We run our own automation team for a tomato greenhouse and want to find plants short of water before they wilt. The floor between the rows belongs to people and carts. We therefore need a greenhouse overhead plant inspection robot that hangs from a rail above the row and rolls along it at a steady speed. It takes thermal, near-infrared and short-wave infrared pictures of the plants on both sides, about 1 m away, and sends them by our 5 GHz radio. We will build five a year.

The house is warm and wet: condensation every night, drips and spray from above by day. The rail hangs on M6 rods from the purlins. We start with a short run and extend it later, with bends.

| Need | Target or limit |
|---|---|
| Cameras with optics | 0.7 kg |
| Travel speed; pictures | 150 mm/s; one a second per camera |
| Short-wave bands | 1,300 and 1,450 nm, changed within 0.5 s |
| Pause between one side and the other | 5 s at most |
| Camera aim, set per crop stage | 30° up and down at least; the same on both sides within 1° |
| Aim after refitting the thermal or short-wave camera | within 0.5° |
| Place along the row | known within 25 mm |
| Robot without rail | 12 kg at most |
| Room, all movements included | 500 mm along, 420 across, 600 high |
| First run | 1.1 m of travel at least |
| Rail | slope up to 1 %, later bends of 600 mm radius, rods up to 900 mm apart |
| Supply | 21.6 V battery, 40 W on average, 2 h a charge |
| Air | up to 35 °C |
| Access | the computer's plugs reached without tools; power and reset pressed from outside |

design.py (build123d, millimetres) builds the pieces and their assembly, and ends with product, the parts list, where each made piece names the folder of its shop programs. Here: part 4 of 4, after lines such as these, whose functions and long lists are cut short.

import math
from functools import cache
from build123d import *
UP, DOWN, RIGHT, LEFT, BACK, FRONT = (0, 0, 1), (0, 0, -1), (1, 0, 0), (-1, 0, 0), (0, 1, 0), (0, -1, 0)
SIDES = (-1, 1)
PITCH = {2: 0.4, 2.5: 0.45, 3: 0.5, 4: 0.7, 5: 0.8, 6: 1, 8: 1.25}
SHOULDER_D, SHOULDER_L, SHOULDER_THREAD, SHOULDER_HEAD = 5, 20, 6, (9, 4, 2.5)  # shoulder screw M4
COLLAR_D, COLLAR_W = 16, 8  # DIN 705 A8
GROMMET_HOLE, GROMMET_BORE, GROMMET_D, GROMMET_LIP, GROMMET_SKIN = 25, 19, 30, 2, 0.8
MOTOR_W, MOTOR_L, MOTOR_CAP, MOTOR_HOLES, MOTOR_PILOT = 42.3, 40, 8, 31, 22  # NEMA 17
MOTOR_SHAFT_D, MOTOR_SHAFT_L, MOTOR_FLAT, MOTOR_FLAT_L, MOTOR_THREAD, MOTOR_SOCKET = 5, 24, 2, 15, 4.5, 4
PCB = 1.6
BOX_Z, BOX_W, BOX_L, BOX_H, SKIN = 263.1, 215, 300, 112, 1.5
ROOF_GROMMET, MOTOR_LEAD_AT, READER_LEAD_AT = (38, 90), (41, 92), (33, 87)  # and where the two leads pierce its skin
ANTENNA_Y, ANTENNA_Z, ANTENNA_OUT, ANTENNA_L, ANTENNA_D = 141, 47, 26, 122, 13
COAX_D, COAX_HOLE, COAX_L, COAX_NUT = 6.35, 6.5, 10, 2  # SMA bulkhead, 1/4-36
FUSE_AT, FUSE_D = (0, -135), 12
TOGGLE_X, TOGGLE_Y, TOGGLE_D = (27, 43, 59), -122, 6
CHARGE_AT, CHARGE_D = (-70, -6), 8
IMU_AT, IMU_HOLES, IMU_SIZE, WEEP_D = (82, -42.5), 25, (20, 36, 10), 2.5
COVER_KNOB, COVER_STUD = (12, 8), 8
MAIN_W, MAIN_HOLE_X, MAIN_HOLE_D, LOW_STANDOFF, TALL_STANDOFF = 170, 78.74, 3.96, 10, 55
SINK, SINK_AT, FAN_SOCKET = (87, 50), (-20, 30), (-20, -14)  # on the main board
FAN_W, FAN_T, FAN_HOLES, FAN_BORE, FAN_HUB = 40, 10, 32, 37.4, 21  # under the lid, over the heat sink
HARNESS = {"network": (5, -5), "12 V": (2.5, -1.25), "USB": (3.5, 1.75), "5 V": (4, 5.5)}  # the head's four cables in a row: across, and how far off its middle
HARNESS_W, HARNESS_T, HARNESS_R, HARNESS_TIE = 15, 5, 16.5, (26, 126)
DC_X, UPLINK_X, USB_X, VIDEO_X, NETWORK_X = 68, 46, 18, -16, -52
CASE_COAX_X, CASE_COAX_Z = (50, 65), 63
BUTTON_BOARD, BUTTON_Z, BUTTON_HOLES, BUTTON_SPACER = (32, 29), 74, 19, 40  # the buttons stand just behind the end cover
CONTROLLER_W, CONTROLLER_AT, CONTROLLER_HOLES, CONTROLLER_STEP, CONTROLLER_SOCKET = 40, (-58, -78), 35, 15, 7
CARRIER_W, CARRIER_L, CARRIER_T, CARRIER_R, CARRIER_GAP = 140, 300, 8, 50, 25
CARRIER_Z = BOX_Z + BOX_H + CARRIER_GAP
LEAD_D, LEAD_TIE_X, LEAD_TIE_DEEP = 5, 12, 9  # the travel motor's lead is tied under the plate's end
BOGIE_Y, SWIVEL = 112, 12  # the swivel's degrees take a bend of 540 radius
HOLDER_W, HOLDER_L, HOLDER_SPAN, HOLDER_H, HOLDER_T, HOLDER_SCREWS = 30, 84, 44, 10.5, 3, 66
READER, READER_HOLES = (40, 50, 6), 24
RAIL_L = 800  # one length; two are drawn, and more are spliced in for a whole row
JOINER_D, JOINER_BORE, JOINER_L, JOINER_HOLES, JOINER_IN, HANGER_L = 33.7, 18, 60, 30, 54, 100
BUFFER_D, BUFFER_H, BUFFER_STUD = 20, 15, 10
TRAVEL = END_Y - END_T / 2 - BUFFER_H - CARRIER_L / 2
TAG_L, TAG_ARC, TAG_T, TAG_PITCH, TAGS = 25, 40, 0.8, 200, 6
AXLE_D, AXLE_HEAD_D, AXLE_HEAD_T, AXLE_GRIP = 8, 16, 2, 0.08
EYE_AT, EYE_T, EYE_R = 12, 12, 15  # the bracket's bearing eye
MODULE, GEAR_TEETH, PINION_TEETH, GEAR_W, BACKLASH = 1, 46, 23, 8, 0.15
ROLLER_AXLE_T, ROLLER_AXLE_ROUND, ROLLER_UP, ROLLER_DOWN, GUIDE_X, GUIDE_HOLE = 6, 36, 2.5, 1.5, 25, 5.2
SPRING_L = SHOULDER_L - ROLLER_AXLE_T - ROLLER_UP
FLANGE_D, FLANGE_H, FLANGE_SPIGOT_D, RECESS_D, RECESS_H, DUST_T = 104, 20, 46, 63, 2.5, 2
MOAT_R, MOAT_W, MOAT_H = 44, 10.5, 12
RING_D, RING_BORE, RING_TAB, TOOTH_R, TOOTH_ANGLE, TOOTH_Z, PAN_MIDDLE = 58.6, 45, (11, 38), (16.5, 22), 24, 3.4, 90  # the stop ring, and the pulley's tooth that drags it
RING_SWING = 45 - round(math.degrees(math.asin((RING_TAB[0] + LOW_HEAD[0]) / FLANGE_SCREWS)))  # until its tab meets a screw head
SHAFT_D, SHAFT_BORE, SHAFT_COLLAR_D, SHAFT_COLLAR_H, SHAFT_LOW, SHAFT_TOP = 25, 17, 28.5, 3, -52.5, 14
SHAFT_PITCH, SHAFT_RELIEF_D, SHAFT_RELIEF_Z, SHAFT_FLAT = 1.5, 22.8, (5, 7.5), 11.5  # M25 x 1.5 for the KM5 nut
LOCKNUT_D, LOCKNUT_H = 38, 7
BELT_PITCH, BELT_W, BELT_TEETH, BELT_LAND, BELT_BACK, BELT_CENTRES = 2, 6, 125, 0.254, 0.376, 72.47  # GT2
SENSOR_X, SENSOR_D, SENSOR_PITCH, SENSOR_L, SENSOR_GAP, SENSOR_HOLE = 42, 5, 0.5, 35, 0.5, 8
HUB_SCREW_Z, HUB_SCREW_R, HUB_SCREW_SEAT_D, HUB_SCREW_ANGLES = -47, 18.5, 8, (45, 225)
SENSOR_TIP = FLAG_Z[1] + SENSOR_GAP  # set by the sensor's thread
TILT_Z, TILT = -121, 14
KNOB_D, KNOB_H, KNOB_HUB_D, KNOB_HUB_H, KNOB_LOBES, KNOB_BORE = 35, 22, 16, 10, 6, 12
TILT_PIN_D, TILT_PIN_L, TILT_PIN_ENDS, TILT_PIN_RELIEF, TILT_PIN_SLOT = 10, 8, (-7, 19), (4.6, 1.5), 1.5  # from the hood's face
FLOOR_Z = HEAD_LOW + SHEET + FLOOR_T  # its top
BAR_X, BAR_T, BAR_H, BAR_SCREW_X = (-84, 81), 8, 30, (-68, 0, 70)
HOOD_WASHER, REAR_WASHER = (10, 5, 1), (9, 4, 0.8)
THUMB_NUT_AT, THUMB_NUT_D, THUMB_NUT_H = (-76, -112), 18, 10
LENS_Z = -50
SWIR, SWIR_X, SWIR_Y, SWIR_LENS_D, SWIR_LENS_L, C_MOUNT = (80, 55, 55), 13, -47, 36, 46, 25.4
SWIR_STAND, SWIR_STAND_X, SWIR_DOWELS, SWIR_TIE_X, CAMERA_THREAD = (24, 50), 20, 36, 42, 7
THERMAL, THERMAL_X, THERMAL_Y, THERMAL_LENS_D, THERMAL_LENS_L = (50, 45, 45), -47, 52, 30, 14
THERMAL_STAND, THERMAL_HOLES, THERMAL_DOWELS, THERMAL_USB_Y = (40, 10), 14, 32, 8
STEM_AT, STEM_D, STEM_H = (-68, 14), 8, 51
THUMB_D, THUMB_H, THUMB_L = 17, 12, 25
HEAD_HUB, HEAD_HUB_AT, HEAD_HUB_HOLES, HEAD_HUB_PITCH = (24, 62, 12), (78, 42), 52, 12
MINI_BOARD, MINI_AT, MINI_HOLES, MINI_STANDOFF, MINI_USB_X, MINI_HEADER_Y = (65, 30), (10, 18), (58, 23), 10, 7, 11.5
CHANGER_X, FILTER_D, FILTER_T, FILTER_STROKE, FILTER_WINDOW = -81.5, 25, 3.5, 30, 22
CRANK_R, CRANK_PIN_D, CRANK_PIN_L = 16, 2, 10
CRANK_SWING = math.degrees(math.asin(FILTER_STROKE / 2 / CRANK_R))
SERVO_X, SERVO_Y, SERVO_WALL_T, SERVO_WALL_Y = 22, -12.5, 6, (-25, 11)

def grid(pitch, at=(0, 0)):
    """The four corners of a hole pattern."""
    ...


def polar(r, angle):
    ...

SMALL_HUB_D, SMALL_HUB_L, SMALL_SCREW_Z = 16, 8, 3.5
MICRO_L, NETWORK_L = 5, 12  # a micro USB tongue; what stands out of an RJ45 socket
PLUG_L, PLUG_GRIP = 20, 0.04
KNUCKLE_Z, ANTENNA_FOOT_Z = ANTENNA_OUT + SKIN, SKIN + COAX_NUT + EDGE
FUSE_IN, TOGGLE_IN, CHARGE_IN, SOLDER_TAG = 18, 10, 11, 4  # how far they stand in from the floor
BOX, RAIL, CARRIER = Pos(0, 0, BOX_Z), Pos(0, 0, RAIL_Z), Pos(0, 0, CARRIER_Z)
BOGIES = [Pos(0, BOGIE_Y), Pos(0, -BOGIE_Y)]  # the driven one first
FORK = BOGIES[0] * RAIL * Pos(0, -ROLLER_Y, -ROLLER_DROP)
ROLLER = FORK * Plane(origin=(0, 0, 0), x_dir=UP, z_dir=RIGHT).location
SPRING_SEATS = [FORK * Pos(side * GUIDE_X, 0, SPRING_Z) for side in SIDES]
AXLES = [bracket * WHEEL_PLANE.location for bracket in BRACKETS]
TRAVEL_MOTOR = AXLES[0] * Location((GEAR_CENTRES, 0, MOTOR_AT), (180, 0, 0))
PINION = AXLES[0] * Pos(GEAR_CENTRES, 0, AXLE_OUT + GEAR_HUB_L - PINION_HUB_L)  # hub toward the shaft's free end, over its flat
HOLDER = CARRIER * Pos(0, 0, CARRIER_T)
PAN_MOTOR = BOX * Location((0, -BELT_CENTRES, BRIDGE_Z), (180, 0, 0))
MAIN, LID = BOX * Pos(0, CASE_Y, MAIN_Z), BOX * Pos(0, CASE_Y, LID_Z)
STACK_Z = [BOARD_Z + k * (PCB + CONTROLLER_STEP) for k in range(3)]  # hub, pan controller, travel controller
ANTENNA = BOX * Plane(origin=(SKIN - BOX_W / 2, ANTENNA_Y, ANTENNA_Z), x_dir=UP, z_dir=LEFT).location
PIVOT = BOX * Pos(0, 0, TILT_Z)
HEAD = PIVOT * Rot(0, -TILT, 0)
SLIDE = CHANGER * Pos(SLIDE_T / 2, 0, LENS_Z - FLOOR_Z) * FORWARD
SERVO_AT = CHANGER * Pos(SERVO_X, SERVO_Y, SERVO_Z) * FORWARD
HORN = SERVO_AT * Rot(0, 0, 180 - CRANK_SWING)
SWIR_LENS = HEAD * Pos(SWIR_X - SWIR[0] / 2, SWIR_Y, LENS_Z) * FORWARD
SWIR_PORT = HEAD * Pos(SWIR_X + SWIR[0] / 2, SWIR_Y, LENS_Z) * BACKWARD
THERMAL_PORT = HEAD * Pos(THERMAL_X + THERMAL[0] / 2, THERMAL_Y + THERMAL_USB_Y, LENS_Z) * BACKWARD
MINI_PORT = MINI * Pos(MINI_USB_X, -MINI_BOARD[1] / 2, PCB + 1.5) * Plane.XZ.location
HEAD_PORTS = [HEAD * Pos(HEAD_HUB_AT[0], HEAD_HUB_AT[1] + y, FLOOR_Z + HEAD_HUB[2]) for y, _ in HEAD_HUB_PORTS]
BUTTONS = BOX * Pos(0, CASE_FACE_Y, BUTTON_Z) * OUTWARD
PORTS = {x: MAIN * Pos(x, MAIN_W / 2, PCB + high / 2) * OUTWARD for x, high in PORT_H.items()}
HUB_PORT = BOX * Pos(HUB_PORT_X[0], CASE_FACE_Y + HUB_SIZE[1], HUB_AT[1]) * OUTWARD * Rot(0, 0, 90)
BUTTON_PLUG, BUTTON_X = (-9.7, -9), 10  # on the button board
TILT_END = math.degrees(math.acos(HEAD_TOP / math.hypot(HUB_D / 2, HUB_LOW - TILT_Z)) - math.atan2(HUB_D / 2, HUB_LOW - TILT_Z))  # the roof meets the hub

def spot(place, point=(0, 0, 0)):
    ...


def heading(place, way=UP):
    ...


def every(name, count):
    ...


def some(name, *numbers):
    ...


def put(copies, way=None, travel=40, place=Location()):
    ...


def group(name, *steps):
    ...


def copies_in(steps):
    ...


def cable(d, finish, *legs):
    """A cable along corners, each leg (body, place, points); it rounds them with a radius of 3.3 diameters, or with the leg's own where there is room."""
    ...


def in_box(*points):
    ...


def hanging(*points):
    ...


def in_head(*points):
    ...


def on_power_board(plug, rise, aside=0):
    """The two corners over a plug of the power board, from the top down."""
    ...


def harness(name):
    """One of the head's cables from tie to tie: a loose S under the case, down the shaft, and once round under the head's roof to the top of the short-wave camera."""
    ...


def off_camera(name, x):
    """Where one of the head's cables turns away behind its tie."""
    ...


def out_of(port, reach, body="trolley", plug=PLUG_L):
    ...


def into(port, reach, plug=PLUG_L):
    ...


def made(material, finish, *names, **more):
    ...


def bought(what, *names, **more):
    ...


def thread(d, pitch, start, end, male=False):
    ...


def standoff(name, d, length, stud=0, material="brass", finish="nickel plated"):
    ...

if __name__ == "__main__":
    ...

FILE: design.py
    STEEL, BLACK = {"material": "stainless steel 304", "finish": "stainless steel"}, {"material": "ABS", "finish": "black plastic"}
    STEPPER = "NEMA stepper motor 17, 42 x 40, D shaft 5, 0.42 N m, 1.7 A"
    COMPUTER, SERVO_NAME = "computer module on a mini-ITX carrier with 5 GHz radio, 12 V 15 W", "hobby servo micro 13 g, metal gears, 5 V, 0.18 N m"
    WHIP, LENS = "5 GHz rod antenna with friction swivel, SMA", "short-wave infrared lens 16 mm, C mount"
    RACES = {"material": "stainless steel 420", "finish": "ground steel"}
    pieces = {
        **made("aluminium 6063-T6", "aluminium", "Rail"),
        **made("aluminium 6061-T6", "aluminium", "Carrier plate", "Swivel boss", "Bogie base", "Wheel bracket", "Motor arm", "Motor plate", "Roof bar", "Trim bar", "Corner post",
               "Pan pulley", "Pan hub", "Inner spacer", "Outer spacer", "Head floor", "Short wave stand", "Thermal stand", "Camera post", "Camera clamp", "End block", "Roller fork"),
        **made("aluminium 6061-T6", "aluminium", "Rail joiner", threads=[thread(6, PITCH[6], *((d / 2, 0, side * JOINER_HOLES / 2) for d in (JOINER_D, JOINER_BORE))) for side in SIDES]),
        **made("aluminium 6061-T6", "aluminium", "Side bar", threads=[thread(4, PITCH[4], *((THUMB_NUT_AT[0], side * BAR_T / 2, THUMB_NUT_AT[1] - FLOOR_Z) for side in SIDES))]),
        **made("aluminium 6061-T6", "aluminium", "Pan flange", threads=[thread(SENSOR_D, SENSOR_PITCH, (SENSOR_X, 0, -MOAT_H), (SENSOR_X, 0, -FLANGE_H))]),
        **made("aluminium 5052-H32", "aluminium", "Channel", "Shelf", "Motor bridge", "Yoke"),
        **made("aluminium 5052-H32", "#26282c paint", "Hood", "Rear wall", "Partition"),
        **made("stainless steel 304", "stainless steel", "Shell", "Tray", "Bearing cap", "Stop ring", "Roller spring"),
        **made("stainless steel 430", "stainless steel", "Home flag"),
        **made("stainless steel 303", "stainless steel", "Drive axle", "Idler axle", "Roller axle"),
        **made("stainless steel 303", "stainless steel", "Tilt pin",
               threads=[thread(6, PITCH[6], (0, 0, end), (0, 0, to), True) for end, to in zip(TILT_PIN_ENDS, (-TILT_PIN_RELIEF[1], TILT_PIN_L + TILT_PIN_RELIEF[1]))]),
        **made("stainless steel 303", "stainless steel", "Pan shaft", threads=[thread(SHAFT_D, SHAFT_PITCH, (0, 0, SHAFT_TOP), (0, 0, SHAFT_RELIEF_Z[1]), True)]),
        **made("acetal (POM)", "white plastic", "Wheel", "Gear", "Pinion", "Pressure roller"),
        **made("acrylic", "clear", "Case floor", "Case lid", "Case side", "Case back", "Case front"),
        **made("PC", "clear", "End cover", "Cover cheek"),
        **made("rubber EPDM", "black rubber", "Dust ring"),
        **made("rubber EPDM", "grey rubber", "Friction washer"),
        **made("PETG", "black plastic", "Reader holder"),
        **made("PETG", "clear", "Camera case"),
        **made("PA12", "black plastic", "Filter frame", "Filter slide"),
        **made("FR4", "green plastic", "Power board"),
        **made("FR4", "#d98a3d plastic", "Button board"),

        **bought("ISO4762 M2x10", "Crank screw", **STEEL),
        **bought("ISO4762 M3x8", "Travel motor screw", "Button board screw", **STEEL),
        **bought("ISO4762 M3x20", "Boss screw", **STEEL),
        **bought("ISO4762 M4x12", "Floor screw", material="stainless steel 304", finish="blackened steel"),
        **bought("ISO4762 M4x16", "Bracket screw", "Arm screw", **STEEL),
        **bought("ISO4762 M4x10", "Hub screw", **STEEL),
        **bought("ISO4762 M6x30", "Clamp screw", **STEEL),
        **bought("ISO4017 M8x45", "Swivel bolt", **STEEL),
        **bought("ISO7380 M2.5x6", "Mini computer screw", **STEEL),
        **bought("ISO7380 M2.5x8", "Mini standoff screw", **STEEL),
        **bought("ISO7380 M3x6", "Pan motor screw", "Shelf screw", **STEEL),
        **bought("ISO7380 M3x8", "Reader screw", "Channel screw with thread lock", "Inertial unit screw", "Lid screw", "Board screw", "Flag screw", "Dust ring screw", **STEEL),
        **bought("ISO7380 M3x8", "Corner screw", material="stainless steel 304", finish="blackened steel"),
        **bought("ISO7380 M3x10", "Case screw", "Partition screw", "Camera case screw", "Head hub screw", **STEEL),
        **bought("ISO7380 M3x16", "Fan screw", **STEEL),
        **bought("ISO7380 M4x6", "Roof screw", "Bridge screw", **STEEL),
        **bought("ISO7380 M4x8", "Tray screw with thread lock", **STEEL),
        **bought("ISO7380 M4x10", "Plate screw", "Holder screw", "Shell screw", "Yoke screw", "Camera post screw", **STEEL),
        **bought("ISO7380 M4x12", "Fork screw", **STEEL),
        **bought("ISO7380 M5x10", "Aiming knob screw", **STEEL),
        **bought("ISO7380 M5x16", "Post screw", **STEEL),
        **bought("ISO7380 M6x10", "Joiner screw", **STEEL),
        **bought("ISO10642 M4x16", "Trim screw", **STEEL),
        **bought("ISO10642 M4x55", "Thermal screw", **STEEL),
        **bought("ISO10642 M6x50", "Short wave screw", **STEEL),
        **bought("low head socket screw DIN 7984 M4 x 10", "Flange screw", **STEEL, threads=[thread(4, PITCH[4], (0, 0, 0), (0, 0, -10), True)]),
        **bought("button head screw M5 x 10 with captive washer", "Hood screw", **STEEL, threads=[thread(5, PITCH[5], (0, 0, 0), (0, 0, HOOD_WASHER[2] - 10), True)]),
        **bought("button head screw M4 x 8 with captive washer", "Rear screw", **STEEL, threads=[thread(4, PITCH[4], (0, 0, 0), (0, 0, REAR_WASHER[2] - 8), True)]),
        **bought("shoulder screw 5 x 20, M4 x 6, stainless", "Guide screw", **STEEL, threads=[thread(4, PITCH[4], (0, 0, 0), (0, 0, -SHOULDER_THREAD), True)]),
        **bought("ISO2338 3x8", "Stand dowel", **STEEL),
        **bought("diamond locating pin, ground, 3 m6 x 8, stainless", "Diamond pin", **STEEL),
        **bought("ISO2338 4x20", "Swivel stop pin", **STEEL),
        **bought("slotted spring pin ISO 8752 3 x 24, stainless", "Gear pin", material="stainless spring steel 301", finish="stainless steel"),
        **bought("shaft circlip DIN 471 10 x 1, stainless", "Roller circlip", material="stainless spring steel 301", finish="stainless steel", flexible=True),
        **bought("ISO4026 M3x5", "Pulley screw", **STEEL),
        **bought("ISO4026 M3x8", "Pinion screw", **STEEL),
        **bought("ISO4026 M4x4", "Collar screw", **STEEL),
        **bought("ISO4026 M4x20", "Hood stud", **STEEL),
        **bought("TAPPING 2x6", "Camera screw", **STEEL),
        **bought("TAPPING 2x8", "Servo screw", **STEEL),
        **bought("TAPPING 2.9x13", "Frame screw", **STEEL),
        **bought("ROD M6x100", "Hanger", **STEEL),
        **bought("ISO4032 M2", "Crank nut", **STEEL),
        **bought("ISO4032 M3", "Button board nut", "Partition nut", "Fan nut", **STEEL),
        **bought("ISO4032 M6", "Hanger nut", **STEEL),
        **bought("ISO7040 M8", "Swivel nut", **STEEL),
        **bought("ISO4035 M5x0.5", "Sensor nut", **STEEL),
        **bought("ISO4035 M6x0.75", "Toggle nut", **STEEL),
        **bought("ISO4035 M8x1", "Charge socket nut", **STEEL),
        **bought("CLINCH M3", "Shelf nut", "Cover nut"), **bought("CLINCH M4", "Rear nut", "Bridge nut"), **bought("CLINCH M6", "Tilt nut"), **bought("STANDOFF M3x8", "Shelf standoff"),
        **bought("ball bearing 608-2RS, 8 x 22 x 7, stainless", "Swivel bearing outer ring", "Swivel bearing inner ring", **RACES),
        **bought("ball bearing 6800-2RS, 10 x 19 x 5, stainless", "Roller bearing outer ring", "Roller bearing inner ring", **RACES),
        **bought("ball bearing 6805-2RS, 25 x 37 x 7, stainless", "Pan bearing outer ring", "Pan bearing inner ring", **RACES),
        **bought("flanged ball bearing F608-2RS, 8 x 22 x 7, stainless", "Wheel bearing outer ring", "Wheel bearing inner ring", "Upper bearing outer ring", "Upper bearing inner ring", **RACES),
        **bought("spacer ring for 608 bearings, 8 x 12 x 1", "Swivel shim", "Axle shim", **STEEL),
        **bought("spacer sleeve for 608 bearings, 8 x 12 x 8", "Swivel sleeve", **STEEL),
        **bought("large washer ISO 7093 M8, 8.4 x 24 x 2", "Swivel washer", **STEEL),
        **bought("washer 10.5 x 22 x 2", "Tilt washer", **STEEL),
        **standoff("Button spacer", 3, BUTTON_SPACER, 6, material="PA6", finish="white plastic"),
        **bought("shaft collar DIN 705 A8", "Collar", **STEEL, threads=[thread(4, PITCH[4], (AXLE_D / 2, 0, COLLAR_W / 2), (COLLAR_D / 2, 0, COLLAR_W / 2))]),
        **bought("lock nut KM5, M25 x 1.5", "Lock nut", **STEEL, threads=[thread(SHAFT_D, SHAFT_PITCH, (0, 0, 0), (0, 0, LOCKNUT_H))]),
        **bought("panel nut M12 x 1", "Fuse holder nut", **BLACK, threads=[thread(FUSE_D, 1, (0, 0, 0), (0, 0, 2.5))]),
        **bought("SMA nut 1/4-36", "Coax nut", material="brass", finish="gold", threads=[thread(COAX_D, 0.706, (0, 0, 0), (0, 0, COAX_NUT))]),
        **standoff("Spacer post", 5, CARRIER_GAP, **STEEL), **standoff("Low standoff", 3, LOW_STANDOFF), **standoff("Tall standoff", 3, TALL_STANDOFF, 6),
        **standoff("Controller standoff", 3, CONTROLLER_STEP, 6), **standoff("Mini standoff", 2.5, MINI_STANDOFF),
        **bought("polyurethane drive ring 40 x 3.2", "Tyre", material="TPU", finish="black rubber"),  # stretched by a tenth into its groove, where it measures 44 x 3
        **bought("rubber buffer 20 x 15, one M6 x 10 stud", "Buffer", material="rubber EPDM", finish="black rubber", grams=9, threads=[thread(6, 1, (0, 0, 0), (0, 0, -BUFFER_STUD), True)]),
        **bought("rubber grommet, blind, for a 25 mm hole, 25 x 19, 1.5 mm panel", "Roof grommet", material="rubber EPDM", finish="black rubber", flexible=True),
        **bought("oval rubber grommet 24 x 12, 2 mm panel", "Shelf grommet", material="rubber EPDM", finish="black rubber", flexible=True),
        **bought("rubber grommet 25 x 19, 2 mm panel", "Head grommet", material="rubber EPDM", finish="black rubber", flexible=True),
        **bought("silicone button boot for a 12 mm hole, 1.5 mm panel", "Button boot", material="silicone", finish="black rubber", flexible=True),
        **bought("ribbed tube plug for 38 x 2 tube", "Rail plug", material="LDPE", finish="black plastic"),
        **bought("flanged nylon bush 16 x 19 x 5", "Cable bush", material="PA6", finish="black plastic"),
        **bought("cable tie 2.5 x 100, nylon", "Hub tie", "Lead tie", "Harness tie", material="PA6", finish="white plastic", flexible=True),
        **bought("cable tie 7.6 x 300, nylon", "Battery strap", "Bundle tie", material="PA6", finish="black plastic", flexible=True),
        **bought("star knob 35, M6 bush", "Tilt knob", material="PA6-GF30", finish="black plastic", grams=16, threads=[thread(6, 1, (0, 0, 0), (0, 0, KNOB_BORE))]),
        **bought("cylinder knob 20 x 27, M5 bush", "Aiming knob", **BLACK, grams=12, threads=[thread(5, PITCH[5], (0, 0, 0), (0, 0, 12))]),
        **bought("thumb nut 18, M4 bush", "Thumb nut", **BLACK, grams=4, threads=[thread(4, PITCH[4], (0, 0, 0), (0, 0, THUMB_NUT_H))]),
        **bought("thumb screw 17, M4 x 25 stud", "Thumb screw", **BLACK, grams=6, threads=[thread(4, PITCH[4], (0, 0, 0), (0, 0, -THUMB_L), True)]),
        **bought("thumb screw 12, stainless M3 x 8 stud with nylon locking patch", "Cover thumb screw", **BLACK, grams=2, threads=[thread(3, PITCH[3], (0, 0, 0), (0, 0, -COVER_STUD), True)]),

        **bought(STEPPER, "Travel motor", "Pan motor", material="laminated steel", finish="black paint", grams=271,
                 threads=[thread(3, PITCH[3], (*at, 0), (*at, -MOTOR_THREAD)) for at in grid((MOTOR_HOLES, MOTOR_HOLES))]),
        **bought(STEPPER, "Travel motor shaft", "Pan motor shaft", material="stainless steel 303", finish="ground steel", grams=9),
        **bought("timing pulley GT2, 20 teeth, 6 mm belt, bore 5", "Motor pulley", material="aluminium 6061-T6", finish="aluminium",
                 threads=[thread(3, PITCH[3], *((*polar(d / 2, a), SMALL_SCREW_Z) for d in (MOTOR_SHAFT_D, SMALL_HUB_D))) for a in (0, 90)]),
        **bought(f"timing belt GT2, {BELT_W} wide, endless, {BELT_TEETH * BELT_PITCH} long, {BELT_TEETH} teeth", "Belt", material="rubber CR", finish="black rubber", flexible=True),
        **bought(SERVO_NAME, "Servo", material="PA6-GF30", finish="black plastic", grams=12),
        **bought(SERVO_NAME, "Servo horn", material="acetal (POM)", finish="white plastic", grams=1),
        **bought("lithium-ion battery 21.6 V 4.6 Ah, 100 Wh, with protection board and thermistor that block charging above 45 C", "Battery", material="PVC", finish="blue plastic", grams=620),
        **bought("push button 6 x 6 x 5, sealed, for soldering", "Push button", **BLACK, grams=0.3),
        **bought("panel fuse holder 5 x 20 with 5 A fuse", "Fuse holder", **BLACK, grams=7, threads=[thread(FUSE_D, 1, (0, 0, 0), (0, 0, -9), True)]),
        **bought("toggle switch M6, on-off, 5 A 28 V DC", "Toggle switch", material="brass", finish="nickel plated", grams=4, threads=[thread(TOGGLE_D, 0.75, (0, 0, 0), (0, 0, 8), True)]),
        **bought("JACK 5.5x2.1", "Charge socket"),
        **bought("stepper controller module, 1/256 steps, 8 to 46 V, 1.7 A, USB, with a switch input", "Stepper controller", material="FR4", finish="black plastic", grams=18),
        **bought("USB hub board, four ports, 5 V", "Controller hub", material="FR4", finish="green plastic", grams=10),
        **bought("USB hub, two ports of 1.5 A, with its own 5 V inlet", "Head hub", **BLACK, grams=18,
                 threads=[thread(3, PITCH[3], (0, side * HEAD_HUB_HOLES / 2, 0), (0, side * HEAD_HUB_HOLES / 2, 8)) for side in SIDES]),
        **bought("nine-axis inertial sensor module, USB, 5 V", "Inertial unit", **BLACK, grams=12, threads=[thread(3, PITCH[3], (0, side * IMU_HOLES / 2, 0), (0, side * IMU_HOLES / 2, 8)) for side in SIDES]),
        **bought("NFC tag reader module, USB, 5 V", "Tag reader", **BLACK, grams=14, threads=[thread(3, PITCH[3], (0, side * READER_HOLES / 2, 0), (0, side * READER_HOLES / 2, 5.5)) for side in SIDES]),
        **bought("adhesive NFC tag for metal, 25 x 13", "Rail tag", material="PET", finish="white plastic", grams=0.4),
        **bought("inductive home switch M5 x 0.5, 1.5 mm range, 10 to 30 V", "Home sensor", **STEEL, grams=5, threads=[thread(SENSOR_D, SENSOR_PITCH, (0, 0, 0), (0, 0, SENSOR_L), True)]),
        **bought(COMPUTER, "Main computer", material="FR4", finish="#3f6b35 plastic", grams=260),
        **bought(COMPUTER, "Main computer sockets", material="steel DC01", finish="nickel plated", grams=30),
        **bought(COMPUTER, "Main computer heat sink", material="aluminium 6063-T6", finish="aluminium", grams=98),
        **bought("axial fan 40 x 40 x 10, 5 V 0.9 W, 11 m3/h", "Fan", material="PBT-GF30", finish="black plastic", grams=17),
        **bought("USB hub, three ports, 5 V", "USB hub", **BLACK, grams=25),
        **bought("keyed power plug, 2 poles", "Power plug", "Head power plug", **BLACK, grams=4),
        **bought("micro USB plug", "Uplink plug", "Micro plug", **BLACK, grams=2),
        **bought("USB A plug", "Head plug", "Port plug", **BLACK, grams=5),
        **bought("USB A plug", "Controller plug", material="PVC", finish="white plastic", grams=5),
        **bought("RJ45 plug without boot", "Network plug", material="PC", finish="clear", grams=2),
        **bought("angled SMA bulkhead socket", "Coax socket", material="brass", finish="gold", grams=4, threads=[thread(COAX_D, 0.706, (0, 0, 0), (0, 0, COAX_L), True)]),
        **bought(WHIP, "Antenna base", **BLACK, grams=5, threads=[thread(COAX_D, 0.706, (0, 0, ANTENNA_FOOT_Z), (0, 0, COAX_L))]),
        **bought(WHIP, "Antenna", **BLACK, grams=12),
        **bought("miniature computer 65 x 30, 5 V 1.5 W", "Mini computer", material="FR4", finish="green plastic", grams=12),
        **bought("short-wave infrared camera, 900 to 1700 nm, Gigabit Ethernet, 12 V 8 W", "Short wave camera", material="aluminium 6061-T6", finish="black paint", grams=340,
                 threads=[thread(C_MOUNT, 0.794, (-SWIR[0] / 2, 0, 0), (5 - SWIR[0] / 2, 0, 0)),
                          thread(6, PITCH[6], *((SWIR_STAND_X - SWIR_X, 0, z - SWIR[2] / 2) for z in (0, CAMERA_THREAD)))]),
        **bought(LENS, "Short wave lens", material="aluminium 6061-T6", finish="aluminium", grams=130, threads=[thread(C_MOUNT, 0.794, (0, 0, 0), (0, 0, -4), True)]),
        **bought(LENS, "Short wave lens glass", material="glass", finish="#1c2a22 plastic", grams=1),
        **bought("thermal camera, 7.5 to 13.5 um, 336 x 256, USB, 5 V 2 W", "Thermal camera", material="aluminium 6061-T6", finish="black paint", grams=115,
                 threads=[thread(4, PITCH[4], (side * THERMAL_HOLES / 2, 0, -THERMAL[2] / 2), (side * THERMAL_HOLES / 2, 0, CAMERA_THREAD - THERMAL[2] / 2)) for side in SIDES]),
        **bought("board camera without infrared blocker, 400 to 900 nm, 3.3 V", "Near infrared camera", material="FR4", finish="black plastic", grams=3),
        **bought("red filter film, 16 x 18", "Red filter", material="PET", finish="#7a1626 plastic"),
        **bought("band filter 1300 nm, 25 x 3.5", "Reference filter", material="glass", finish="#3a4a6a plastic", grams=4),
        **bought("band filter 1450 nm, 25 x 3.5", "Water band filter", material="glass", finish="#5a4a2a plastic", grams=4),
    }

    AXLE_NAMES, WHEEL_NUMBERS = ["Drive axle-1", *every("Idler axle", 3)], (1, 2, 3, 4)
    AXLE_ENDS = [("Gear-1", "Gear pin-1"), *zip(every("Collar", 3), every("Collar screw", 3))]

    def bearing(name, k):
        return [f"{name} bearing outer ring-{k}", f"{name} bearing inner ring-{k}"]

    def wheel_steps(k):
        axle = AXLES[k - 1]
        return [group(f"wheel {k}", put(f"Wheel-{k}"), put(AXLE_NAMES[k - 1], DOWN, 60, axle), {"put": some("Tyre", 2 * k - 1, 2 * k), "in_place": "opened"},  # the tyres are stretched on
                      put(bearing("Wheel", 2 * k - 1), UP, 40, axle), put(f"Axle shim-{2 * k - 1}", UP, 40, axle)),
                group(f"bracket {k}", put(f"Wheel bracket-{k}"), put(f"@wheel {k}", DOWN, 50, axle), put(bearing("Wheel", 2 * k), UP, 30, axle), put(f"Axle shim-{2 * k}", UP, 30, axle),
                      put(AXLE_ENDS[k - 1][0], UP, 30, axle), put(AXLE_ENDS[k - 1][1], RIGHT, 30, axle))]

    def bogie_steps(k):
        return [*wheel_steps(2 * k - 1), *wheel_steps(2 * k),
                group(f"bogie {k}", put(f"Bogie base-{k}"), put(f"Swivel bolt-{k}", UP, 50), put(f"@bracket {2 * k - 1}", UP), put(f"@bracket {2 * k}", UP),
                      put(some("Bracket screw", *range(4 * k - 3, 4 * k + 1)), DOWN, 20), put(f"Swivel washer-{2 * k - 1}", DOWN, 50), put(f"Swivel washer-{2 * k}", DOWN, 50),
                      put(f"Swivel shim-{2 * k}", DOWN), put(bearing("Upper", k), DOWN), put(f"Swivel sleeve-{k}", DOWN))]

    def channel_group(k):
        return group(f"channel {k}", put(f"Channel-{k}"), put(f"Cover nut-{k}", FRONT, 20), put(some("Corner post", 2 * k - 1, 2 * k), (SIDES[k - 1], 0, 0)),
                     put(some("Channel screw with thread lock", *range(4 * k - 3, 4 * k + 1)), (-SIDES[k - 1], 0, 0)))

    def both_sides(name, count, travel=20, inward=1):
        return [put(some(name, *range(k * count + 1, (k + 1) * count + 1)), (0, side * inward, 0), travel) for k, side in enumerate(SIDES)]

    motor_steps = [group("travel drive", put("Motor plate-1"), put(["Travel motor-1", "Travel motor shaft-1"], UP, 40, AXLES[0]), put(every("Travel motor screw", 4), DOWN, 20, AXLES[0]),
                         put("Pinion-1", DOWN, 30, PINION), put("Pinion screw-1", RIGHT, 20, PINION), put("Motor arm-1", BACK), put(every("Plate screw", 2), DOWN, 20, AXLES[0]))]
    trolley_steps = [
        *bogie_steps(1), *bogie_steps(2), *motor_steps,
        group("reader", put("Reader holder-1"), put("Tag reader-1", UP), put(every("Reader screw", 2), DOWN)),
        group("roller", put("Pressure roller-1"), put(bearing("Roller", 1), LEFT), put(bearing("Roller", 2), RIGHT), put("Roller axle-1", LEFT, 70), put("Roller circlip-1", LEFT, 20), put("Roller circlip-2", RIGHT, 20)),
        *(group(f"boss {k}", put(f"Swivel boss-{k}"), put(bearing("Swivel", k), DOWN)) for k in (1, 2)),
        group("trolley", put("Carrier plate-1"), put(every("Swivel stop pin", 2), UP), put(["@boss 1", "@boss 2"], DOWN), put(every("Boss screw", 6), DOWN),
              put("@bogie 1", UP, 50), put("@bogie 2", UP, 50), put(some("Swivel shim", 1, 3), DOWN), put(every("Swivel nut", 2), DOWN),
              put("Roller fork-1", FRONT), put(every("Fork screw", 2), FRONT), put(every("Roller spring", 2), UP), put("@roller", FRONT, 40), put(every("Guide screw", 2), UP),
              {"put": ["@travel drive"], "path": [heading(AXLES[0], (5, 0, 0)), [0, 60, 0]]}, put(every("Arm screw", 2), BACK), put("@reader", UP), put(every("Holder screw", 2), UP),
              put(every("Spacer post", 4), DOWN), put(every("Post screw", 4), UP)),
        group("shell", put("Shell-1"), put(every("Roof bar", 2), DOWN, 120), put(every("Roof screw", 2), UP), put("Roof grommet-1", UP),
              put("Coax socket-1", RIGHT), put("Coax nut-1", LEFT), put("@trolley", UP), put(some("Post screw", 5, 6, 7, 8), DOWN, 120))]
    chassis_steps = [
        channel_group(1), channel_group(2),
        group("button board", put("Button board-1"), put(every("Push button", 2), BACK)),
        group("case front", put("Case front-1"), put(some("Coax socket", 2, 3), FRONT), put(some("Coax nut", 2, 3), BACK), put(every("Button spacer", 2), BACK), put(every("Button board nut", 2), FRONT),
              put("@button board", BACK), put(every("Button board screw", 2), BACK), put("USB hub-1", BACK), {"put": every("Hub tie", 2), "in_place": "tied"}),
        group("computer", put(["Main computer-1", "Main computer sockets-1", "Main computer heat sink-1"]), put(every("Low standoff", 4), DOWN), put(every("Tall standoff", 4), UP)),
        group("lid", put("Case lid-1"), put("Fan-1", DOWN), put(every("Fan screw", 4), UP), put(every("Fan nut", 4), DOWN)),
        group("case", put("Case floor-1"), {"put": ["Harness tie-1"], "in_place": "tied"},  # looped now, drawn tight when the cables are laid
              put(every("Case side", 2), UP), put("Case back-1", FRONT), put("@computer", UP, 80), put("@case front", BACK), put("@lid", UP), put(every("Lid screw", 4), UP)),
        group("shelf", put("Shelf-1"), put(every("Shelf nut", 4), UP), put(every("Shelf standoff", 8), DOWN), put(every("Shelf grommet", 2), UP), put(["Power board-1", "Controller hub-1"], UP),
              put(every("Controller standoff", 4), UP), put("Stepper controller-1", UP), put(some("Controller standoff", 5, 6, 7, 8), UP), put("Stepper controller-2", UP),
              put(every("Board screw", 8), UP), put("Battery-1", UP), {"put": every("Battery strap", 2), "in_place": "tied"}),
        group("chassis", put("@case"), put("@channel 1", LEFT), put("@channel 2", RIGHT), put(every("Case screw", 4), DOWN), put("@shelf", FRONT, 120), put(every("Shelf screw", 4), DOWN))]
    tray_steps = [
        group("pan bearing", put("Pan flange-1"), put("Dust ring-1", DOWN), put(every("Dust ring screw", 3), DOWN), put(bearing("Pan", 1), UP), put("Pan shaft-1", DOWN),
              put("Inner spacer-1", UP), put("Outer spacer-1", UP), put(bearing("Pan", 2), UP)),
        group("pan drive", put("Motor bridge-1"), put(every("Bridge nut", 4), UP), put(["Pan motor-1", "Pan motor shaft-1"], UP), put(every("Pan motor screw", 4), DOWN),
              put("Motor pulley-1", DOWN), put("Pulley screw-1", RIGHT, 10), put("Pulley screw-2", FRONT, 10)),
        group("tray", put("Tray-1"), put("@pan bearing", DOWN), put("Bearing cap-1", UP), put(every("Flange screw", 4), UP), put("Stop ring-1", UP), put("Pan pulley-1", UP), put("Lock nut-1", UP), put("Cable bush-2", UP),
              put("@pan drive", UP), {"put": ["Belt-1"], "in_place": "wound"}, put(every("Bridge screw", 4), DOWN),  # the endless belt is laid over the pulleys
              put("Home sensor-1", UP, 50), put("Sensor nut-1", DOWN), put(["Fuse holder-1", "Charge socket-1"], DOWN), put(["Fuse holder nut-1", "Charge socket nut-1"], UP),
              put([*every("Toggle switch", 3), "Inertial unit-1"], UP), put([*every("Toggle nut", 3), *every("Inertial unit screw", 2)], DOWN))]
    head_steps = [
        group("servo", put(["Servo-1", "Servo horn-1"]), put("Crank screw-1", RIGHT, 20, HEAD), put("Crank nut-1", LEFT, 20, HEAD)),
        group("filter changer", put("Filter frame-1"), put("Filter slide-1", UP, 80, HEAD), put(["Reference filter-1", "Water band filter-1"], LEFT, 20, HEAD),
              put("@servo", RIGHT, 40, HEAD), put(every("Servo screw", 2), RIGHT, 20, HEAD)),
        group("board camera", put("Camera case-1"), put("Red filter-1", LEFT, 20, HEAD), put("Near infrared camera-1", RIGHT, 20, HEAD), put(every("Camera screw", 4), RIGHT, 20, HEAD),
              put("Camera clamp-1", RIGHT, 20, HEAD), put(every("Camera case screw", 2), LEFT, 20, HEAD)),
        group("short wave camera", put("Short wave camera-1"), put(["Short wave lens-1", "Short wave lens glass-1"], LEFT, 20, HEAD)),
        *(group(f"stand {k + 1}", put(name), *(put([f"Stand dowel-{n}", f"Diamond pin-{n}"], way, 20, HEAD) for n, way in ((2 * k + 1, DOWN), (2 * k + 2, UP))))
          for k, name in enumerate(("Short wave stand-1", "Thermal stand-1"))),
        group("head floor", put("Head floor-1"), put(every("Side bar", 2), UP, 40, HEAD), put(every("Floor screw", 6), DOWN, 20, HEAD),
              *(step for k in (1, 2, 3, 4) for step in (put(f"Mini standoff-{k}", UP, 20, HEAD), put(f"Mini standoff screw-{k}", DOWN, 20, HEAD))),
              put("Mini computer-1", UP, 40, HEAD), put(every("Mini computer screw", 4), UP, 40, HEAD), put("Head hub-1", UP, 40, HEAD), put(every("Head hub screw", 2), DOWN, 20, HEAD),
              put("Camera post-1", UP, 40, HEAD), put("Camera post screw-1", DOWN, 20, HEAD),
              put("@stand 1", UP, 40, HEAD), put("@short wave camera", UP, 60, HEAD), put("Short wave screw-1", DOWN, 60, HEAD),
              put("@stand 2", UP, 40, HEAD), put("Thermal camera-1", UP, 60, HEAD), put(every("Thermal screw", 2), DOWN, 60, HEAD),
              put(some("Micro plug", 2, 3), RIGHT, 15, HEAD), put(every("Port plug", 2), UP, 20, HEAD),
              put("@filter changer", LEFT, 60, HEAD), put(every("Frame screw", 2), DOWN, 20, HEAD),
              put("Partition-1", LEFT, 70, HEAD), put(every("Partition screw", 2), DOWN, 20, HEAD), put(every("Partition nut", 2), UP, 10, HEAD),
              put("@board camera", UP, 80, HEAD), put("Thumb screw-1", LEFT, 30, HEAD)),
        group("rear wall", put("Rear wall-1"), *both_sides("Rear nut", 2, inward=-1), put("Aiming knob-1", RIGHT, 20, HEAD), put("Aiming knob screw-1", LEFT, 20, HEAD)),
        group("hood", put("Hood-1"), *both_sides("Tilt nut", 1, inward=-1), put("Head grommet-1", UP, 20, HEAD)),
        group("head", put("@head floor"), put("@hood", UP, 150, HEAD), *both_sides("Hood screw", 3), put(["Corner screw-1", "Hood stud-1"], FRONT), put("Thumb nut-1", FRONT), *both_sides("Friction washer", 1)),
        group("yoke", put("Yoke-1"), put("Cable bush-1", UP), *both_sides("Tilt washer", 1, inward=-1))]
    # The head is hung without its rear wall, and its cables are laid while the shell is off; the RJ45 plug goes through the pan axis first.
    wiring_steps = [*both_sides("Tilt pin", 1, 30), *both_sides("Tilt knob", 1), put("Network plug-2", RIGHT, 60, HEAD), put(["Micro plug-1", "Head power plug-1"], UP, 20, HEAD),
                    {"put": ["Bundle tie-1"], "in_place": "tied"}, put("@rear wall", RIGHT, 40, HEAD), *both_sides("Rear screw", 2)]
    robot_steps = [
        *trolley_steps, *chassis_steps, *tray_steps, *head_steps,
        group("end cover", put("End cover-1"), put("Cover cheek-1", LEFT), put("Cover cheek-2", RIGHT), put(every("Button boot", 2), BACK)),
        group("robot", put("@chassis"), put("@tray", DOWN, 120), put(every("Tray screw with thread lock", 4), DOWN),
              put("Pan hub-1", DOWN, 50), *(put(f"Hub screw-{k + 1}", (*polar(1, a), 0)) for k, a in enumerate(HUB_SCREW_ANGLES)),
              put("Home flag-1", FRONT), put(every("Flag screw", 2), FRONT), put("@yoke", DOWN), put(every("Yoke screw", 2), DOWN), put("@head", DOWN, 60), *wiring_steps,
              put(["Power plug-1", "Uplink plug-1", "Controller plug-1", "Head plug-1", "Network plug-1"], BACK), put("@shell", UP, 120),
              put(every("Shell screw", 4), LEFT), put(some("Shell screw", 5, 6), RIGHT), put("Trim bar-1", RIGHT), put(every("Trim screw", 2), RIGHT),
              put("@end cover", BACK, 60), put(every("Cover thumb screw", 2), BACK, 20), put(["Antenna base-1", "Antenna-1"], LEFT), {"put": ["Lead tie-1"], "in_place": "tied"})]
    # The lock nut, the tilt pins, the set screws in metal, the crank's nut and all screws of trolley, pan unit and yoke go in with medium thread lock; none is used on acrylic.
    order = [*robot_steps, put("Rail-1"), put("Rail joiner-1", FRONT, 100), put("Rail joiner-2", BACK), put(some("Joiner screw", 1, 2), UP),
             put("Rail-2", BACK), put("Rail joiner-3", BACK, 100), put("Joiner screw-3", UP), put(every("Hanger", 3), UP), put(every("Hanger nut", 3), UP, HANGER_L),
             put(every("Rail tag", TAGS), DOWN), put("@robot", BACK, RAIL_L + BOX_L), *both_sides("End block", 1, 40), put(every("Clamp screw", 2), UP, 60),
             *both_sides("Buffer", 1, inward=-1), *both_sides("Rail plug", 1)]

    moving = {
        **{f"bogie {k}": [f"Bogie base-{k}", f"Swivel bolt-{k}", f"Swivel nut-{k}", f"Swivel sleeve-{k}", f"Swivel bearing inner ring-{k}", f"Upper bearing inner ring-{k}",
                          *(f"{name}-{n}" for name in ("Swivel shim", "Swivel washer", "Wheel bracket") for n in (2 * k - 1, 2 * k)),
                          *(f"{name}-{n}" for name in ("Bracket screw", "Wheel bearing outer ring") for n in range(4 * k - 3, 4 * k + 1))] for k in (1, 2)},
        **{f"wheel {k}": [f"Wheel-{k}", AXLE_NAMES[k - 1], *AXLE_ENDS[k - 1], *(f"{name}-{n}" for name in ("Tyre", "Axle shim", "Wheel bearing inner ring") for n in (2 * k - 1, 2 * k))] for k in WHEEL_NUMBERS},
        "roller axle": ["Roller axle-1", *every("Roller bearing inner ring", 2), *every("Roller circlip", 2)],
        "roller": ["Pressure roller-1", *every("Roller bearing outer ring", 2)],
        "stop ring": ["Stop ring-1"],
        "travel rotor": ["Travel motor shaft-1", "Pinion-1", "Pinion screw-1"],
        "pan rotor": ["Pan motor shaft-1", "Motor pulley-1", *every("Pulley screw", 2)],
        "yoke": ["Pan shaft-1", *every("Pan bearing inner ring", 2), "Inner spacer-1", "Pan pulley-1", "Lock nut-1", "Pan hub-1", *every("Hub screw", 2),
                 "Home flag-1", *every("Flag screw", 2), "Yoke-1", *every("Cable bush", 2), *every("Yoke screw", 2), *every("Tilt washer", 2)],
        "crank": ["Servo horn-1", "Crank screw-1", "Crank nut-1"],
        "filter slide": ["Filter slide-1", "Reference filter-1", "Water band filter-1"],
        "antenna": ["Antenna-1"]}
    moving["bogie 1"] += [name for name in copies_in(motor_steps) if name not in moving["travel rotor"]] + every("Arm screw", 2)
    moving["bogie 1"] += ["Roller fork-1", *every("Fork screw", 2), *every("Guide screw", 2), *every("Roller spring", 2)]
    moving["head"] = [name for name in copies_in(head_steps + wiring_steps) if name not in moving["crank"] + moving["filter slide"] + moving["yoke"]]
    elsewhere = {name for names in moving.values() for name in names}

    def hinge(name, parent, body, place, way=UP, point=(0, 0, 0), **more):
        return {"name": name, "type": "hinge", "on": parent, "moves": body, "at": spot(place, point), "axis": heading(place, way), **more}

    PAN_RANGE = [PAN_MIDDLE + side * 180 for side in SIDES]  # the controller's; the stop ring ends the turn 5 degrees further each way
    RED, BLUE, DARK = "red plastic", "blue plastic", "black rubber"
    (HUB_Z, PAN_Z, TRAVEL_Z), STACK_TOP = (z + PCB + CONTROLLER_SOCKET / 2 for z in STACK_Z), STACK_Z[2] + PCB + CONTROLLER_SOCKET  # the sockets of the hub and the controllers
    SKIN_Z = BOX_H + GROMMET_LIP - GROMMET_SKIN / 2  # of the roof grommet
    LEAD_Y, LEAD_Z = (CARRIER_L - LEAD_TIE_DEEP) / 2, CARRIER_Z - BOX_Z - LEAD_D / 2  # through its tie
    READER_Z = spot(HOLDER)[2] + HOLDER_H + READER[2] / 2 - BOX_Z
    GAP_Y, TAG_Z, MINI_Z = -48, SKIN + TOGGLE_IN + SOLDER_TAG, FLOOR_Z + MINI_STANDOFF + PCB  # between shelf and case; the toggles' tags; the mini computer's top
    HEADER_X = MINI_AT[0] - MINI_HEADER_Y
    product = {
        "name": "Greenhouse overhead rail robot for plant inspection",
        "yearly": 5,
        "pieces": pieces,
        "bodies": {"rail": ["Rail-1"], "trolley": [name for name in copies_in(robot_steps) if name not in elsewhere], **moving},
        "joins": [
            *([f"Wheel-{k}", AXLE_NAMES[k - 1], "press"] for k in WHEEL_NUMBERS),  # on a knurl
            *([f"Wheel bearing outer ring-{n}", f"Wheel bracket-{k}", "press"] for k in WHEEL_NUMBERS for n in (2 * k - 1, 2 * k)),
            *([f"Wheel bearing inner ring-{n}", AXLE_NAMES[k - 1], "press"] for k in WHEEL_NUMBERS for n in (2 * k - 1, 2 * k)),  # a k5 seat, drawn at its nominal size
            *([f"Swivel bearing outer ring-{k}", f"Swivel boss-{k}", "press"] for k in (1, 2)),
            *([name, "Carrier plate-1", "press"] for name in every("Swivel stop pin", 2)),
            *([name, "Pressure roller-1", "press"] for name in every("Roller bearing outer ring", 2)),
            *([name, "Roller axle-1", "snap"] for name in every("Roller circlip", 2)),
            ["Gear pin-1", "Drive axle-1", "press"], ["Cable bush-2", "Pan shaft-1", "press"],
            *([f"End block-{k}", f"Rail-{k}", "clamp"] for k in (1, 2)),
            *([f"Rail plug-{k}", f"Rail-{k}", "press"] for k in (1, 2)),
            *([f"Rail tag-{k + 1}", f"Rail-{1 + 2 * k // TAGS}", "glue"] for k in range(TAGS)),
            *([f"{pin}-{k + 1}", ("Short wave stand-1", "Thermal stand-1")[k // 2], "press"] for pin in ("Stand dowel", "Diamond pin") for k in range(4)),
            *([name, "Shelf-1", "press"] for name in every("Shelf nut", 4) + every("Shelf standoff", 8)),
            *([name, "Motor bridge-1", "press"] for name in every("Bridge nut", 4)),
            *([f"Cover nut-{k}", f"Channel-{k}", "press"] for k in (1, 2)),
            *([name, "Rear wall-1", "press"] for name in every("Rear nut", 4)),
            *([name, "Hood-1", "press"] for name in every("Tilt nut", 2)),  # clinched: the nut's serrated ring bites into the sheet, and is drawn smooth
            *([name, "Case floor-1", "glue"] for name in ("Case front-1", "Case back-1", *every("Case side", 2))),  # solvent cement
            *([wall, side, "glue"] for wall in ("Case front-1", "Case back-1") for side in every("Case side", 2)),
            *([name, "End cover-1", "glue"] for name in every("Cover cheek", 2)),  # solvent cement along the whole seam
            *([name, "End cover-1", "snap"] for name in every("Button boot", 2)),
            *([name, "Button board-1", "glue"] for name in every("Push button", 2)),  # soldered
            *([name, held, "tie"] for name in every("Hub tie", 2) for held in ("USB hub-1", "Case front-1")),
            *([name, held, "tie"] for name in every("Battery strap", 2) for held in ("Battery-1", "Shelf-1")),
            *([name, "Main computer sockets-1", "press"] for name in ("Power plug-1", "Uplink plug-1", "Controller plug-1", "Network plug-1")),  # plugged in

            ["Head plug-1", "USB hub-1", "press"], ["Network plug-2", "Short wave camera-1", "press"],  # plugged in
            *([name, "Head hub-1", "press"] for name in ("Micro plug-1", "Head power plug-1", *every("Port plug", 2))),  # plugged in
            ["Micro plug-2", "Mini computer-1", "press"], ["Micro plug-3", "Thermal camera-1", "press"],  # plugged in
            ["Lead tie-1", "Carrier plate-1", "tie"], ["Harness tie-1", "Case floor-1", "tie"], ["Bundle tie-1", "Short wave camera-1", "tie"],
            *([name, "Yoke-1", "glue"] for name in every("Tilt washer", 2)), *([name, "Hood-1", "glue"] for name in every("Friction washer", 2)),  # the head slips only between rubber and steel
            ["Roof grommet-1", "Shell-1", "snap"], ["Head grommet-1", "Hood-1", "snap"], *([name, "Shelf-1", "snap"] for name in every("Shelf grommet", 2)),
            ["Red filter-1", "Camera case-1", "glue"],
            ["Reference filter-1", "Filter slide-1", "glue"], ["Water band filter-1", "Filter slide-1", "glue"]],
        "joints": [
            {"name": "travel", "type": "slide", "on": "rail", "moves": "trolley", "at": spot(RAIL), "axis": list(BACK), "range": [-TRAVEL, TRAVEL]},
            *(hinge(f"swivel {k}", "trolley", f"bogie {k}", BOGIES[k - 1] * CARRIER, range=[-SWIVEL, SWIVEL]) for k in (1, 2)),
            {"name": "roller lift", "type": "slide", "on": "bogie 1", "moves": "roller axle", "at": spot(FORK), "axis": list(UP), "range": [-ROLLER_DOWN, ROLLER_UP]},
            hinge("roller", "roller axle", "roller", ROLLER),
            *(hinge(f"wheel {k}", f"bogie {(k + 1) // 2}", f"wheel {k}", AXLES[k - 1], point=(0, 0, EYE_AT + EYE_T / 2)) for k in WHEEL_NUMBERS),
            hinge("travel rotor", "bogie 1", "travel rotor", TRAVEL_MOTOR, DOWN),
            hinge("pan", "trolley", "yoke", BOX, range=PAN_RANGE),
            hinge("stop ring", "trolley", "stop ring", BOX, range=[-RING_SWING, RING_SWING]),
            hinge("pan rotor", "trolley", "pan rotor", PAN_MOTOR, DOWN),
            hinge("tilt", "yoke", "head", PIVOT, BACK, range=[round(TILT - TILT_END, 1), round(TILT + TILT_END, 1)], holds_by=["Friction washer-1", "Tilt washer-1"]),
            hinge("filter crank", "head", "crank", SERVO_AT, range=[0, round(2 * CRANK_SWING, 1)]),
            {"name": "filter", "type": "slide", "on": "head", "moves": "filter slide", "at": spot(SLIDE), "axis": heading(HEAD, DOWN), "range": [0, FILTER_STROKE]},
            hinge("antenna", "trolley", "antenna", ANTENNA, UP, (0, 0, KNUCKLE_Z), range=[0, 90], holds_by=["Antenna base-1", "Antenna-1"])],
        "stops": [
            *({"joint": "travel", "at": side * TRAVEL, "between": ["Carrier plate-1", f"Buffer-{k + 1}"]} for k, side in enumerate(SIDES)),
            *({"joint": f"swivel {k}", "at": side * SWIVEL, "between": [f"Bogie base-{k}", f"Swivel stop pin-{k}"]} for k in (1, 2) for side in SIDES),
            {"joint": "roller lift", "at": -ROLLER_DOWN, "between": ["Roller axle-1", "Roller fork-1"]},
            {"joint": "roller lift", "at": ROLLER_UP, "between": ["Roller axle-1", "Guide screw-1"]},
            *({"joint": "stop ring", "at": side * RING_SWING, "between": ["Stop ring-1", f"Flange screw-{k + 1}"]} for k, side in enumerate(SIDES))],
        "followers": [{"joint": "roller lift", "between": ["Pressure roller-1", "Rail-2", "Rail-1"], "toward": 1},
                      {"joint": "stop ring", "between": ["Stop ring-1", "Pan pulley-1"], "pushed": True}],
        "springs": [{"copy": f"Roller spring-{k + 1}", "from": ["bogie 1", spot(seat)], "to": ["roller axle", spot(seat, (0, 0, SPRING_L))]} for k, seat in enumerate(SPRING_SEATS)],
        "loops": [{"between": ["filter slide", "crank"], "type": "slot", "at": spot(HORN, (CRANK_R, 0, SERVO_X)), "axis": heading(HORN), "along": list(BACK)}],
        "couples": [
            *({"follows": f"wheel {k}", "drive": "travel", "between": ["Rail-2" if k < 3 else "Rail-1", f"Tyre-{2 * k}"], "friction": True} for k in WHEEL_NUMBERS),
            {"follows": "roller", "drive": "travel", "between": ["Rail-2", "Pressure roller-1"], "friction": True},
            {"follows": "travel rotor", "drive": "wheel 1", "ratio": -GEAR_TEETH / PINION_TEETH, "between": ["Pinion-1", "Gear-1"]},
            {"follows": "pan rotor", "drive": "pan", "between": ["Motor pulley-1", "Pan pulley-1"], "belt": "Belt-1"}],
        "drives": [
            {"joint": "travel", "by": ["Travel motor-1", "Travel motor shaft-1"], "rated": 16, "peak": 21, "speed": 150},
            {"joint": "pan", "by": ["Pan motor-1", "Pan motor shaft-1"], "rated": 0.65, "peak": 1.6, "speed": 60},
            {"joint": "filter crank", "by": ["Servo-1", "Servo horn-1"], "rated": 0.06, "peak": 0.18, "speed": 400}],
        "tools": [{"on": "Short wave lens-1", "at": spot(SWIR_LENS, (0, 0, SWIR_LENS_L - 5)), "payload_kg": 0.7}],
        # Supply: the 21.6 V battery, through the 5 A fuse and the first toggle, feeds the power board, where no two plugs are alike.
        #   Charging, 25.2 V 1 A: from the socket through a 2 A fuse and a diode on the board, and through the 5 A fuse, so the socket is dead until a charger is in it.
        #   21.6 V, 1.2 A, through a 3 A fuse and the second toggle, which is the motor stop: the two stepper controllers, 1.7 A a phase each.
        #   12 V, 2 A: main computer and its fan, and by USB the two hubs in the box, the controllers' logic, tag reader and inertial unit.
        #   Through the 3 A fuse and the third toggle: 12 V, 2 A for the short-wave camera; 5 V, 2 A for the head's hub, and by USB mini computer, thermal and board cameras, servo.
        #   The 5 V lead has two cores of AWG 20, and the 12 V lead two of AWG 26.
        # Main computer: short-wave camera (network), buttons, antenna, and by USB the hub under the controllers and, through the hub on the case, the one in the head.
        # Hub under the controllers: both controllers, tag reader, inertial unit. Upper controller: travel motor (grey lead through the roof). Lower: pan motor and home sensor.
        # Hub in the head: mini computer and thermal camera. Mini computer's header and ribbon socket: thermal camera's trigger, servo, board camera.
        # The head's four cables are rated for torsion, and lie loose for 0.9 m between their ties. They are laid untwisted at the middle of the pan range:
        #   100 degrees a metre in use, 205 at the stops.
        # Leads of 2.5 and more hold all their cores in one sheath, and their small keyed plugs are left out
        "cables": [
            cable(2, RED, in_box((-56, -128, 50), (-64, -128, 50), (-64, -128, 17), (-30, FUSE_AT[1], 20), (-3.4, FUSE_AT[1], 20))),  # battery to fuse
            cable(2, RED, in_box((3.4, FUSE_AT[1], 20), (12, FUSE_AT[1], 20), (TOGGLE_X[0], FUSE_AT[1], 14), (TOGGLE_X[0], -124.9, 14))),  # fuse to main switch
            cable(2, RED, in_box((TOGGLE_X[0], -119.1, 14), (TOGGLE_X[0], -110, 14), (64, -113.5, 17), (64, -113.5, 58), *on_power_board("battery", 58, -4))),
            cable(2, BLUE, in_box((56, -130, 70), (76.5, -130, 70), *on_power_board("battery", 70))),
            cable(2, RED, in_box(*on_power_board("battery", 76, 4)[::-1], (64, -130.5, 76), (64, -130.5, 17), (40, -139, 21), (12, -139, 22), (3.4, FUSE_AT[1] - 1, 21.5))),  # charge, to the fuse
            cable(3, DARK, in_box((*CHARGE_AT, CHARGE_IN + 2), (*CHARGE_AT, 23.5), (-40, -34, 20), (12, -34, 20), (34, GAP_Y, 20), (34, GAP_Y, 66), *on_power_board("charge", 66))),
            *(cable(1.6, RED, in_box((x, TOGGLE_Y + tag, TAG_Z), (x, TOGGLE_Y + tag, low), (up_x, TOGGLE_Y + tag, high), (up_x, TOGGLE_Y + tag, rise), *on_power_board("switches", rise, aside)))
              for x, tag, low, up_x, high, rise, aside in ((TOGGLE_X[1], 2.5, 21, 61.5, 21, 50, -3.75), (TOGGLE_X[1], -2.5, 21, 61.5, 21, 54, -1.25),
                                                           (TOGGLE_X[2], 2.5, 18, 66.5, 24, 62, 1.25), (TOGGLE_X[2], -2.5, 18, 66.5, 24, 66, 3.75))),
            cable(3, RED, in_box((-52, -62, STACK_TOP), (-52, -62, 92), *on_power_board("motors", 92, 3.75))),
            cable(3, RED, in_box((-52, -58, PAN_Z), (-52, GAP_Y, PAN_Z), (22, GAP_Y, 58), *on_power_board("motors", 58, -3.75))),
            cable(3, DARK, ("trolley", PAN_MOTOR, [(0, 0, -MOTOR_L - MOTOR_SOCKET), (0, 0, -58)]), in_box((-27, -84, 87), (-27, -84, PAN_Z), (-38, -84, PAN_Z))),
            *(cable(2.5, "white plastic", in_box((-78, y, HUB_Z), (-88, y, HUB_Z), (-88, y, z), (-78, y, z))) for y, z in ((-84, PAN_Z), (-72, TRAVEL_Z))),  # hub to controllers
            cable(LEAD_D, "#3c3c3e rubber", ("bogie 1", TRAVEL_MOTOR, [(0, 0, -MOTOR_L - MOTOR_SOCKET)]), hanging((-163, 112, 142.5), (-128, 124, 118), (-50, LEAD_Y, 118)),
                  in_box((-8, LEAD_Y, LEAD_Z), (MOTOR_LEAD_AT[0], LEAD_Y, LEAD_Z), *((MOTOR_LEAD_AT[0], MOTOR_LEAD_AT[1] + z - SKIN_Z, z) for z in (124, 102.3)),
                         (MOTOR_LEAD_AT[0], -84, 102.3), (-42, -84, 102.3), (-42, -84, STACK_TOP))),
            cable(3, DARK, in_box((0, -25, READER_Z), (0, -55, READER_Z), (-82, -88, READER_Z), (-82, -88, 116), (-30, -70, 116), (READER_LEAD_AT[0], 60, 124.5), (*READER_LEAD_AT, 124.5),
                                  (*READER_LEAD_AT, 101), (READER_LEAD_AT[0], -10, 101), (-27, -72, 101), (-27, -72, HUB_Z), (-38, -72, HUB_Z))),  # tag reader
            cable(2.5, DARK, in_box((SENSOR_X, 0, SENSOR_TIP + SENSOR_L), (SENSOR_X, 0, 17), (24, GAP_Y, 17), (-67, GAP_Y, 17), (-67, GAP_Y, PAN_Z), (-67, -58, PAN_Z))),
            cable(2.5, DARK, in_box((72, IMU_AT[1], 6.5), (52, IMU_AT[1], 6.5), (28, GAP_Y, 21), (-62, GAP_Y, 21), (-62, GAP_Y, HUB_Z), (-62, -58, HUB_Z))),
            *(cable(2, colour, out_of(PORTS[DC_X] * Pos(-aside), 10), hanging((60 + aside, 162, 14)),
                    in_box((60 + aside, -44.5, 14), (60 + aside, -44.5, 52), *on_power_board("computer", 52, 2 * aside))) for colour, aside in ((RED, 1.25), (BLUE, -1.25))),
            cable(4, "white plastic", out_of(PORTS[USB_X], 14), hanging((48, 166, 15), (48, 134, 13)),
                  in_box((-52, 80, 5), (-52, -44.3, 5), (-52, -44.3, HUB_Z), (-52, -58, HUB_Z))),
            cable(3, DARK, out_of(PORTS[UPLINK_X], 14), hanging((42, 166, BUTTON_Z), (-14, 156, BUTTON_Z)), in_box((-27, 142, 80))),
            cable(3, DARK, ("trolley", BUTTONS, [(BUTTON_PLUG[0], -BUTTON_BOARD[1] / 2, BUTTON_SPACER + PCB + 2)]), in_box((6.5, 179.5, 45), (6.5, 110, 45))),
            cable(2.5, DARK, in_box((-102.5, ANTENNA_Y + 4, ANTENNA_Z)), hanging((-102.5, 154, ANTENNA_Z), (-100, 153, 98), (CASE_COAX_X[1], 153, 98), (CASE_COAX_X[1], 153, CASE_COAX_Z)), in_box((CASE_COAX_X[1], 143, CASE_COAX_Z))),
            cable(1.2, DARK, in_box((CASE_COAX_X[1], 126, CASE_COAX_Z), (CASE_COAX_X[1], 90, CASE_COAX_Z), (45, 90, 47), (SINK_AT[0] + SINK[0] / 2, 90, 47))),  # on to the radio
            cable(2.5, RED, ("trolley", LID, [(FAN_SOCKET[0], SINK_AT[1] - FAN_W / 2, 1.5 - FAN_T), (*FAN_SOCKET, 1.5 - FAN_T)]), ("trolley", MAIN, [(*FAN_SOCKET, PCB + 7)])),  # fan
            cable(HARNESS["network"][0], "yellow plastic", out_of(PORTS[NETWORK_X], 30, plug=NETWORK_L), hanging((HARNESS_TIE[0] - HARNESS["network"][1], 174, 25)), *harness("network"),
                  in_head(off_camera("network", 52), (86, SWIR_Y - 4, -14)), into(SWIR_PORT, 21, NETWORK_L)),
            cable(HARNESS["USB"][0], DARK, out_of(HUB_PORT, 12), hanging((-20, 180, 58), (HARNESS_TIE[0] - HARNESS["USB"][1], 163, 29)), *harness("USB"), in_head(off_camera("USB", HEAD_HUB_AT[0])), into(HEAD_PORTS[0], 65)),
            cable(HARNESS["12 V"][0], RED, in_box(*on_power_board("head", 56, -2.5)[::-1], (66, -45, 56), (66, -45, 8), (66, 150, 8), (HARNESS_TIE[0] - HARNESS["12 V"][1], 150, 7)), *harness("12 V"),
                  in_head(off_camera("12 V", 68), (68, -34, -38), (SWIR_X + SWIR[0] / 2, -34, -38))),
            cable(HARNESS["5 V"][0], DARK, in_box(*on_power_board("head", 64, 2.5)[::-1], (52, -45, 64), (52, -45, 9), (52, 40, 5), (1, 100, 5), (1, 150, 5)), *harness("5 V"),
                  in_head(off_camera("5 V", 72), (72, 36, -21)), into(HEAD_PORTS[1], 26)),
            cable(3, DARK, out_of(MINI_PORT, 12, "head"), in_head((57, 48, -66)), into(HEAD_PORTS[2], 20)),
            cable(3, DARK, ("head", THERMAL_PORT, [(0, 0, PLUG_L)]), into(HEAD_PORTS[3], 36)),
            cable(2, RED, in_head((THERMAL_X + THERMAL[0] / 2, 40, LENS_Z), (HEADER_X, 40, LENS_Z), (HEADER_X, 40, MINI_Z + 8))),  # trigger
            cable(0.5, "orange plastic", in_head((-70.7, STEM_AT[1], -40.5), (-70.7, STEM_AT[1], -26), (-55, STEM_AT[1], -26), (-20, -18, MINI_Z + 1.2), (MINI_AT[0], -18, MINI_Z + 1.2), (MINI_AT[0], -14, MINI_Z + 1.2))),
            cable(2.5, "orange plastic", in_head((-43.6, -55, -88), (-31, -55, -88), (-31, 2, -86), (HEADER_X, 2, -86), (HEADER_X, 2, MINI_Z + 8)))],  # servo
        "order": order,
        "show": [{"move": {"travel": 220, "filter crank": round(2 * CRANK_SWING, 1)}, "seconds": 1.5},
                 {"move": {"pan": 180}, "seconds": 3},
                 {"move": {"travel": -220, "filter crank": 0}, "seconds": 3},
                 {"move": {"tilt": TILT - 30}, "seconds": 0.5}],
        "stands": False,
        "mounted": every("Hanger", 3),
        "spec": {"grams": 12300,
                 "volts": 21.6, "watts": 40, "run_hours": 2},
    }
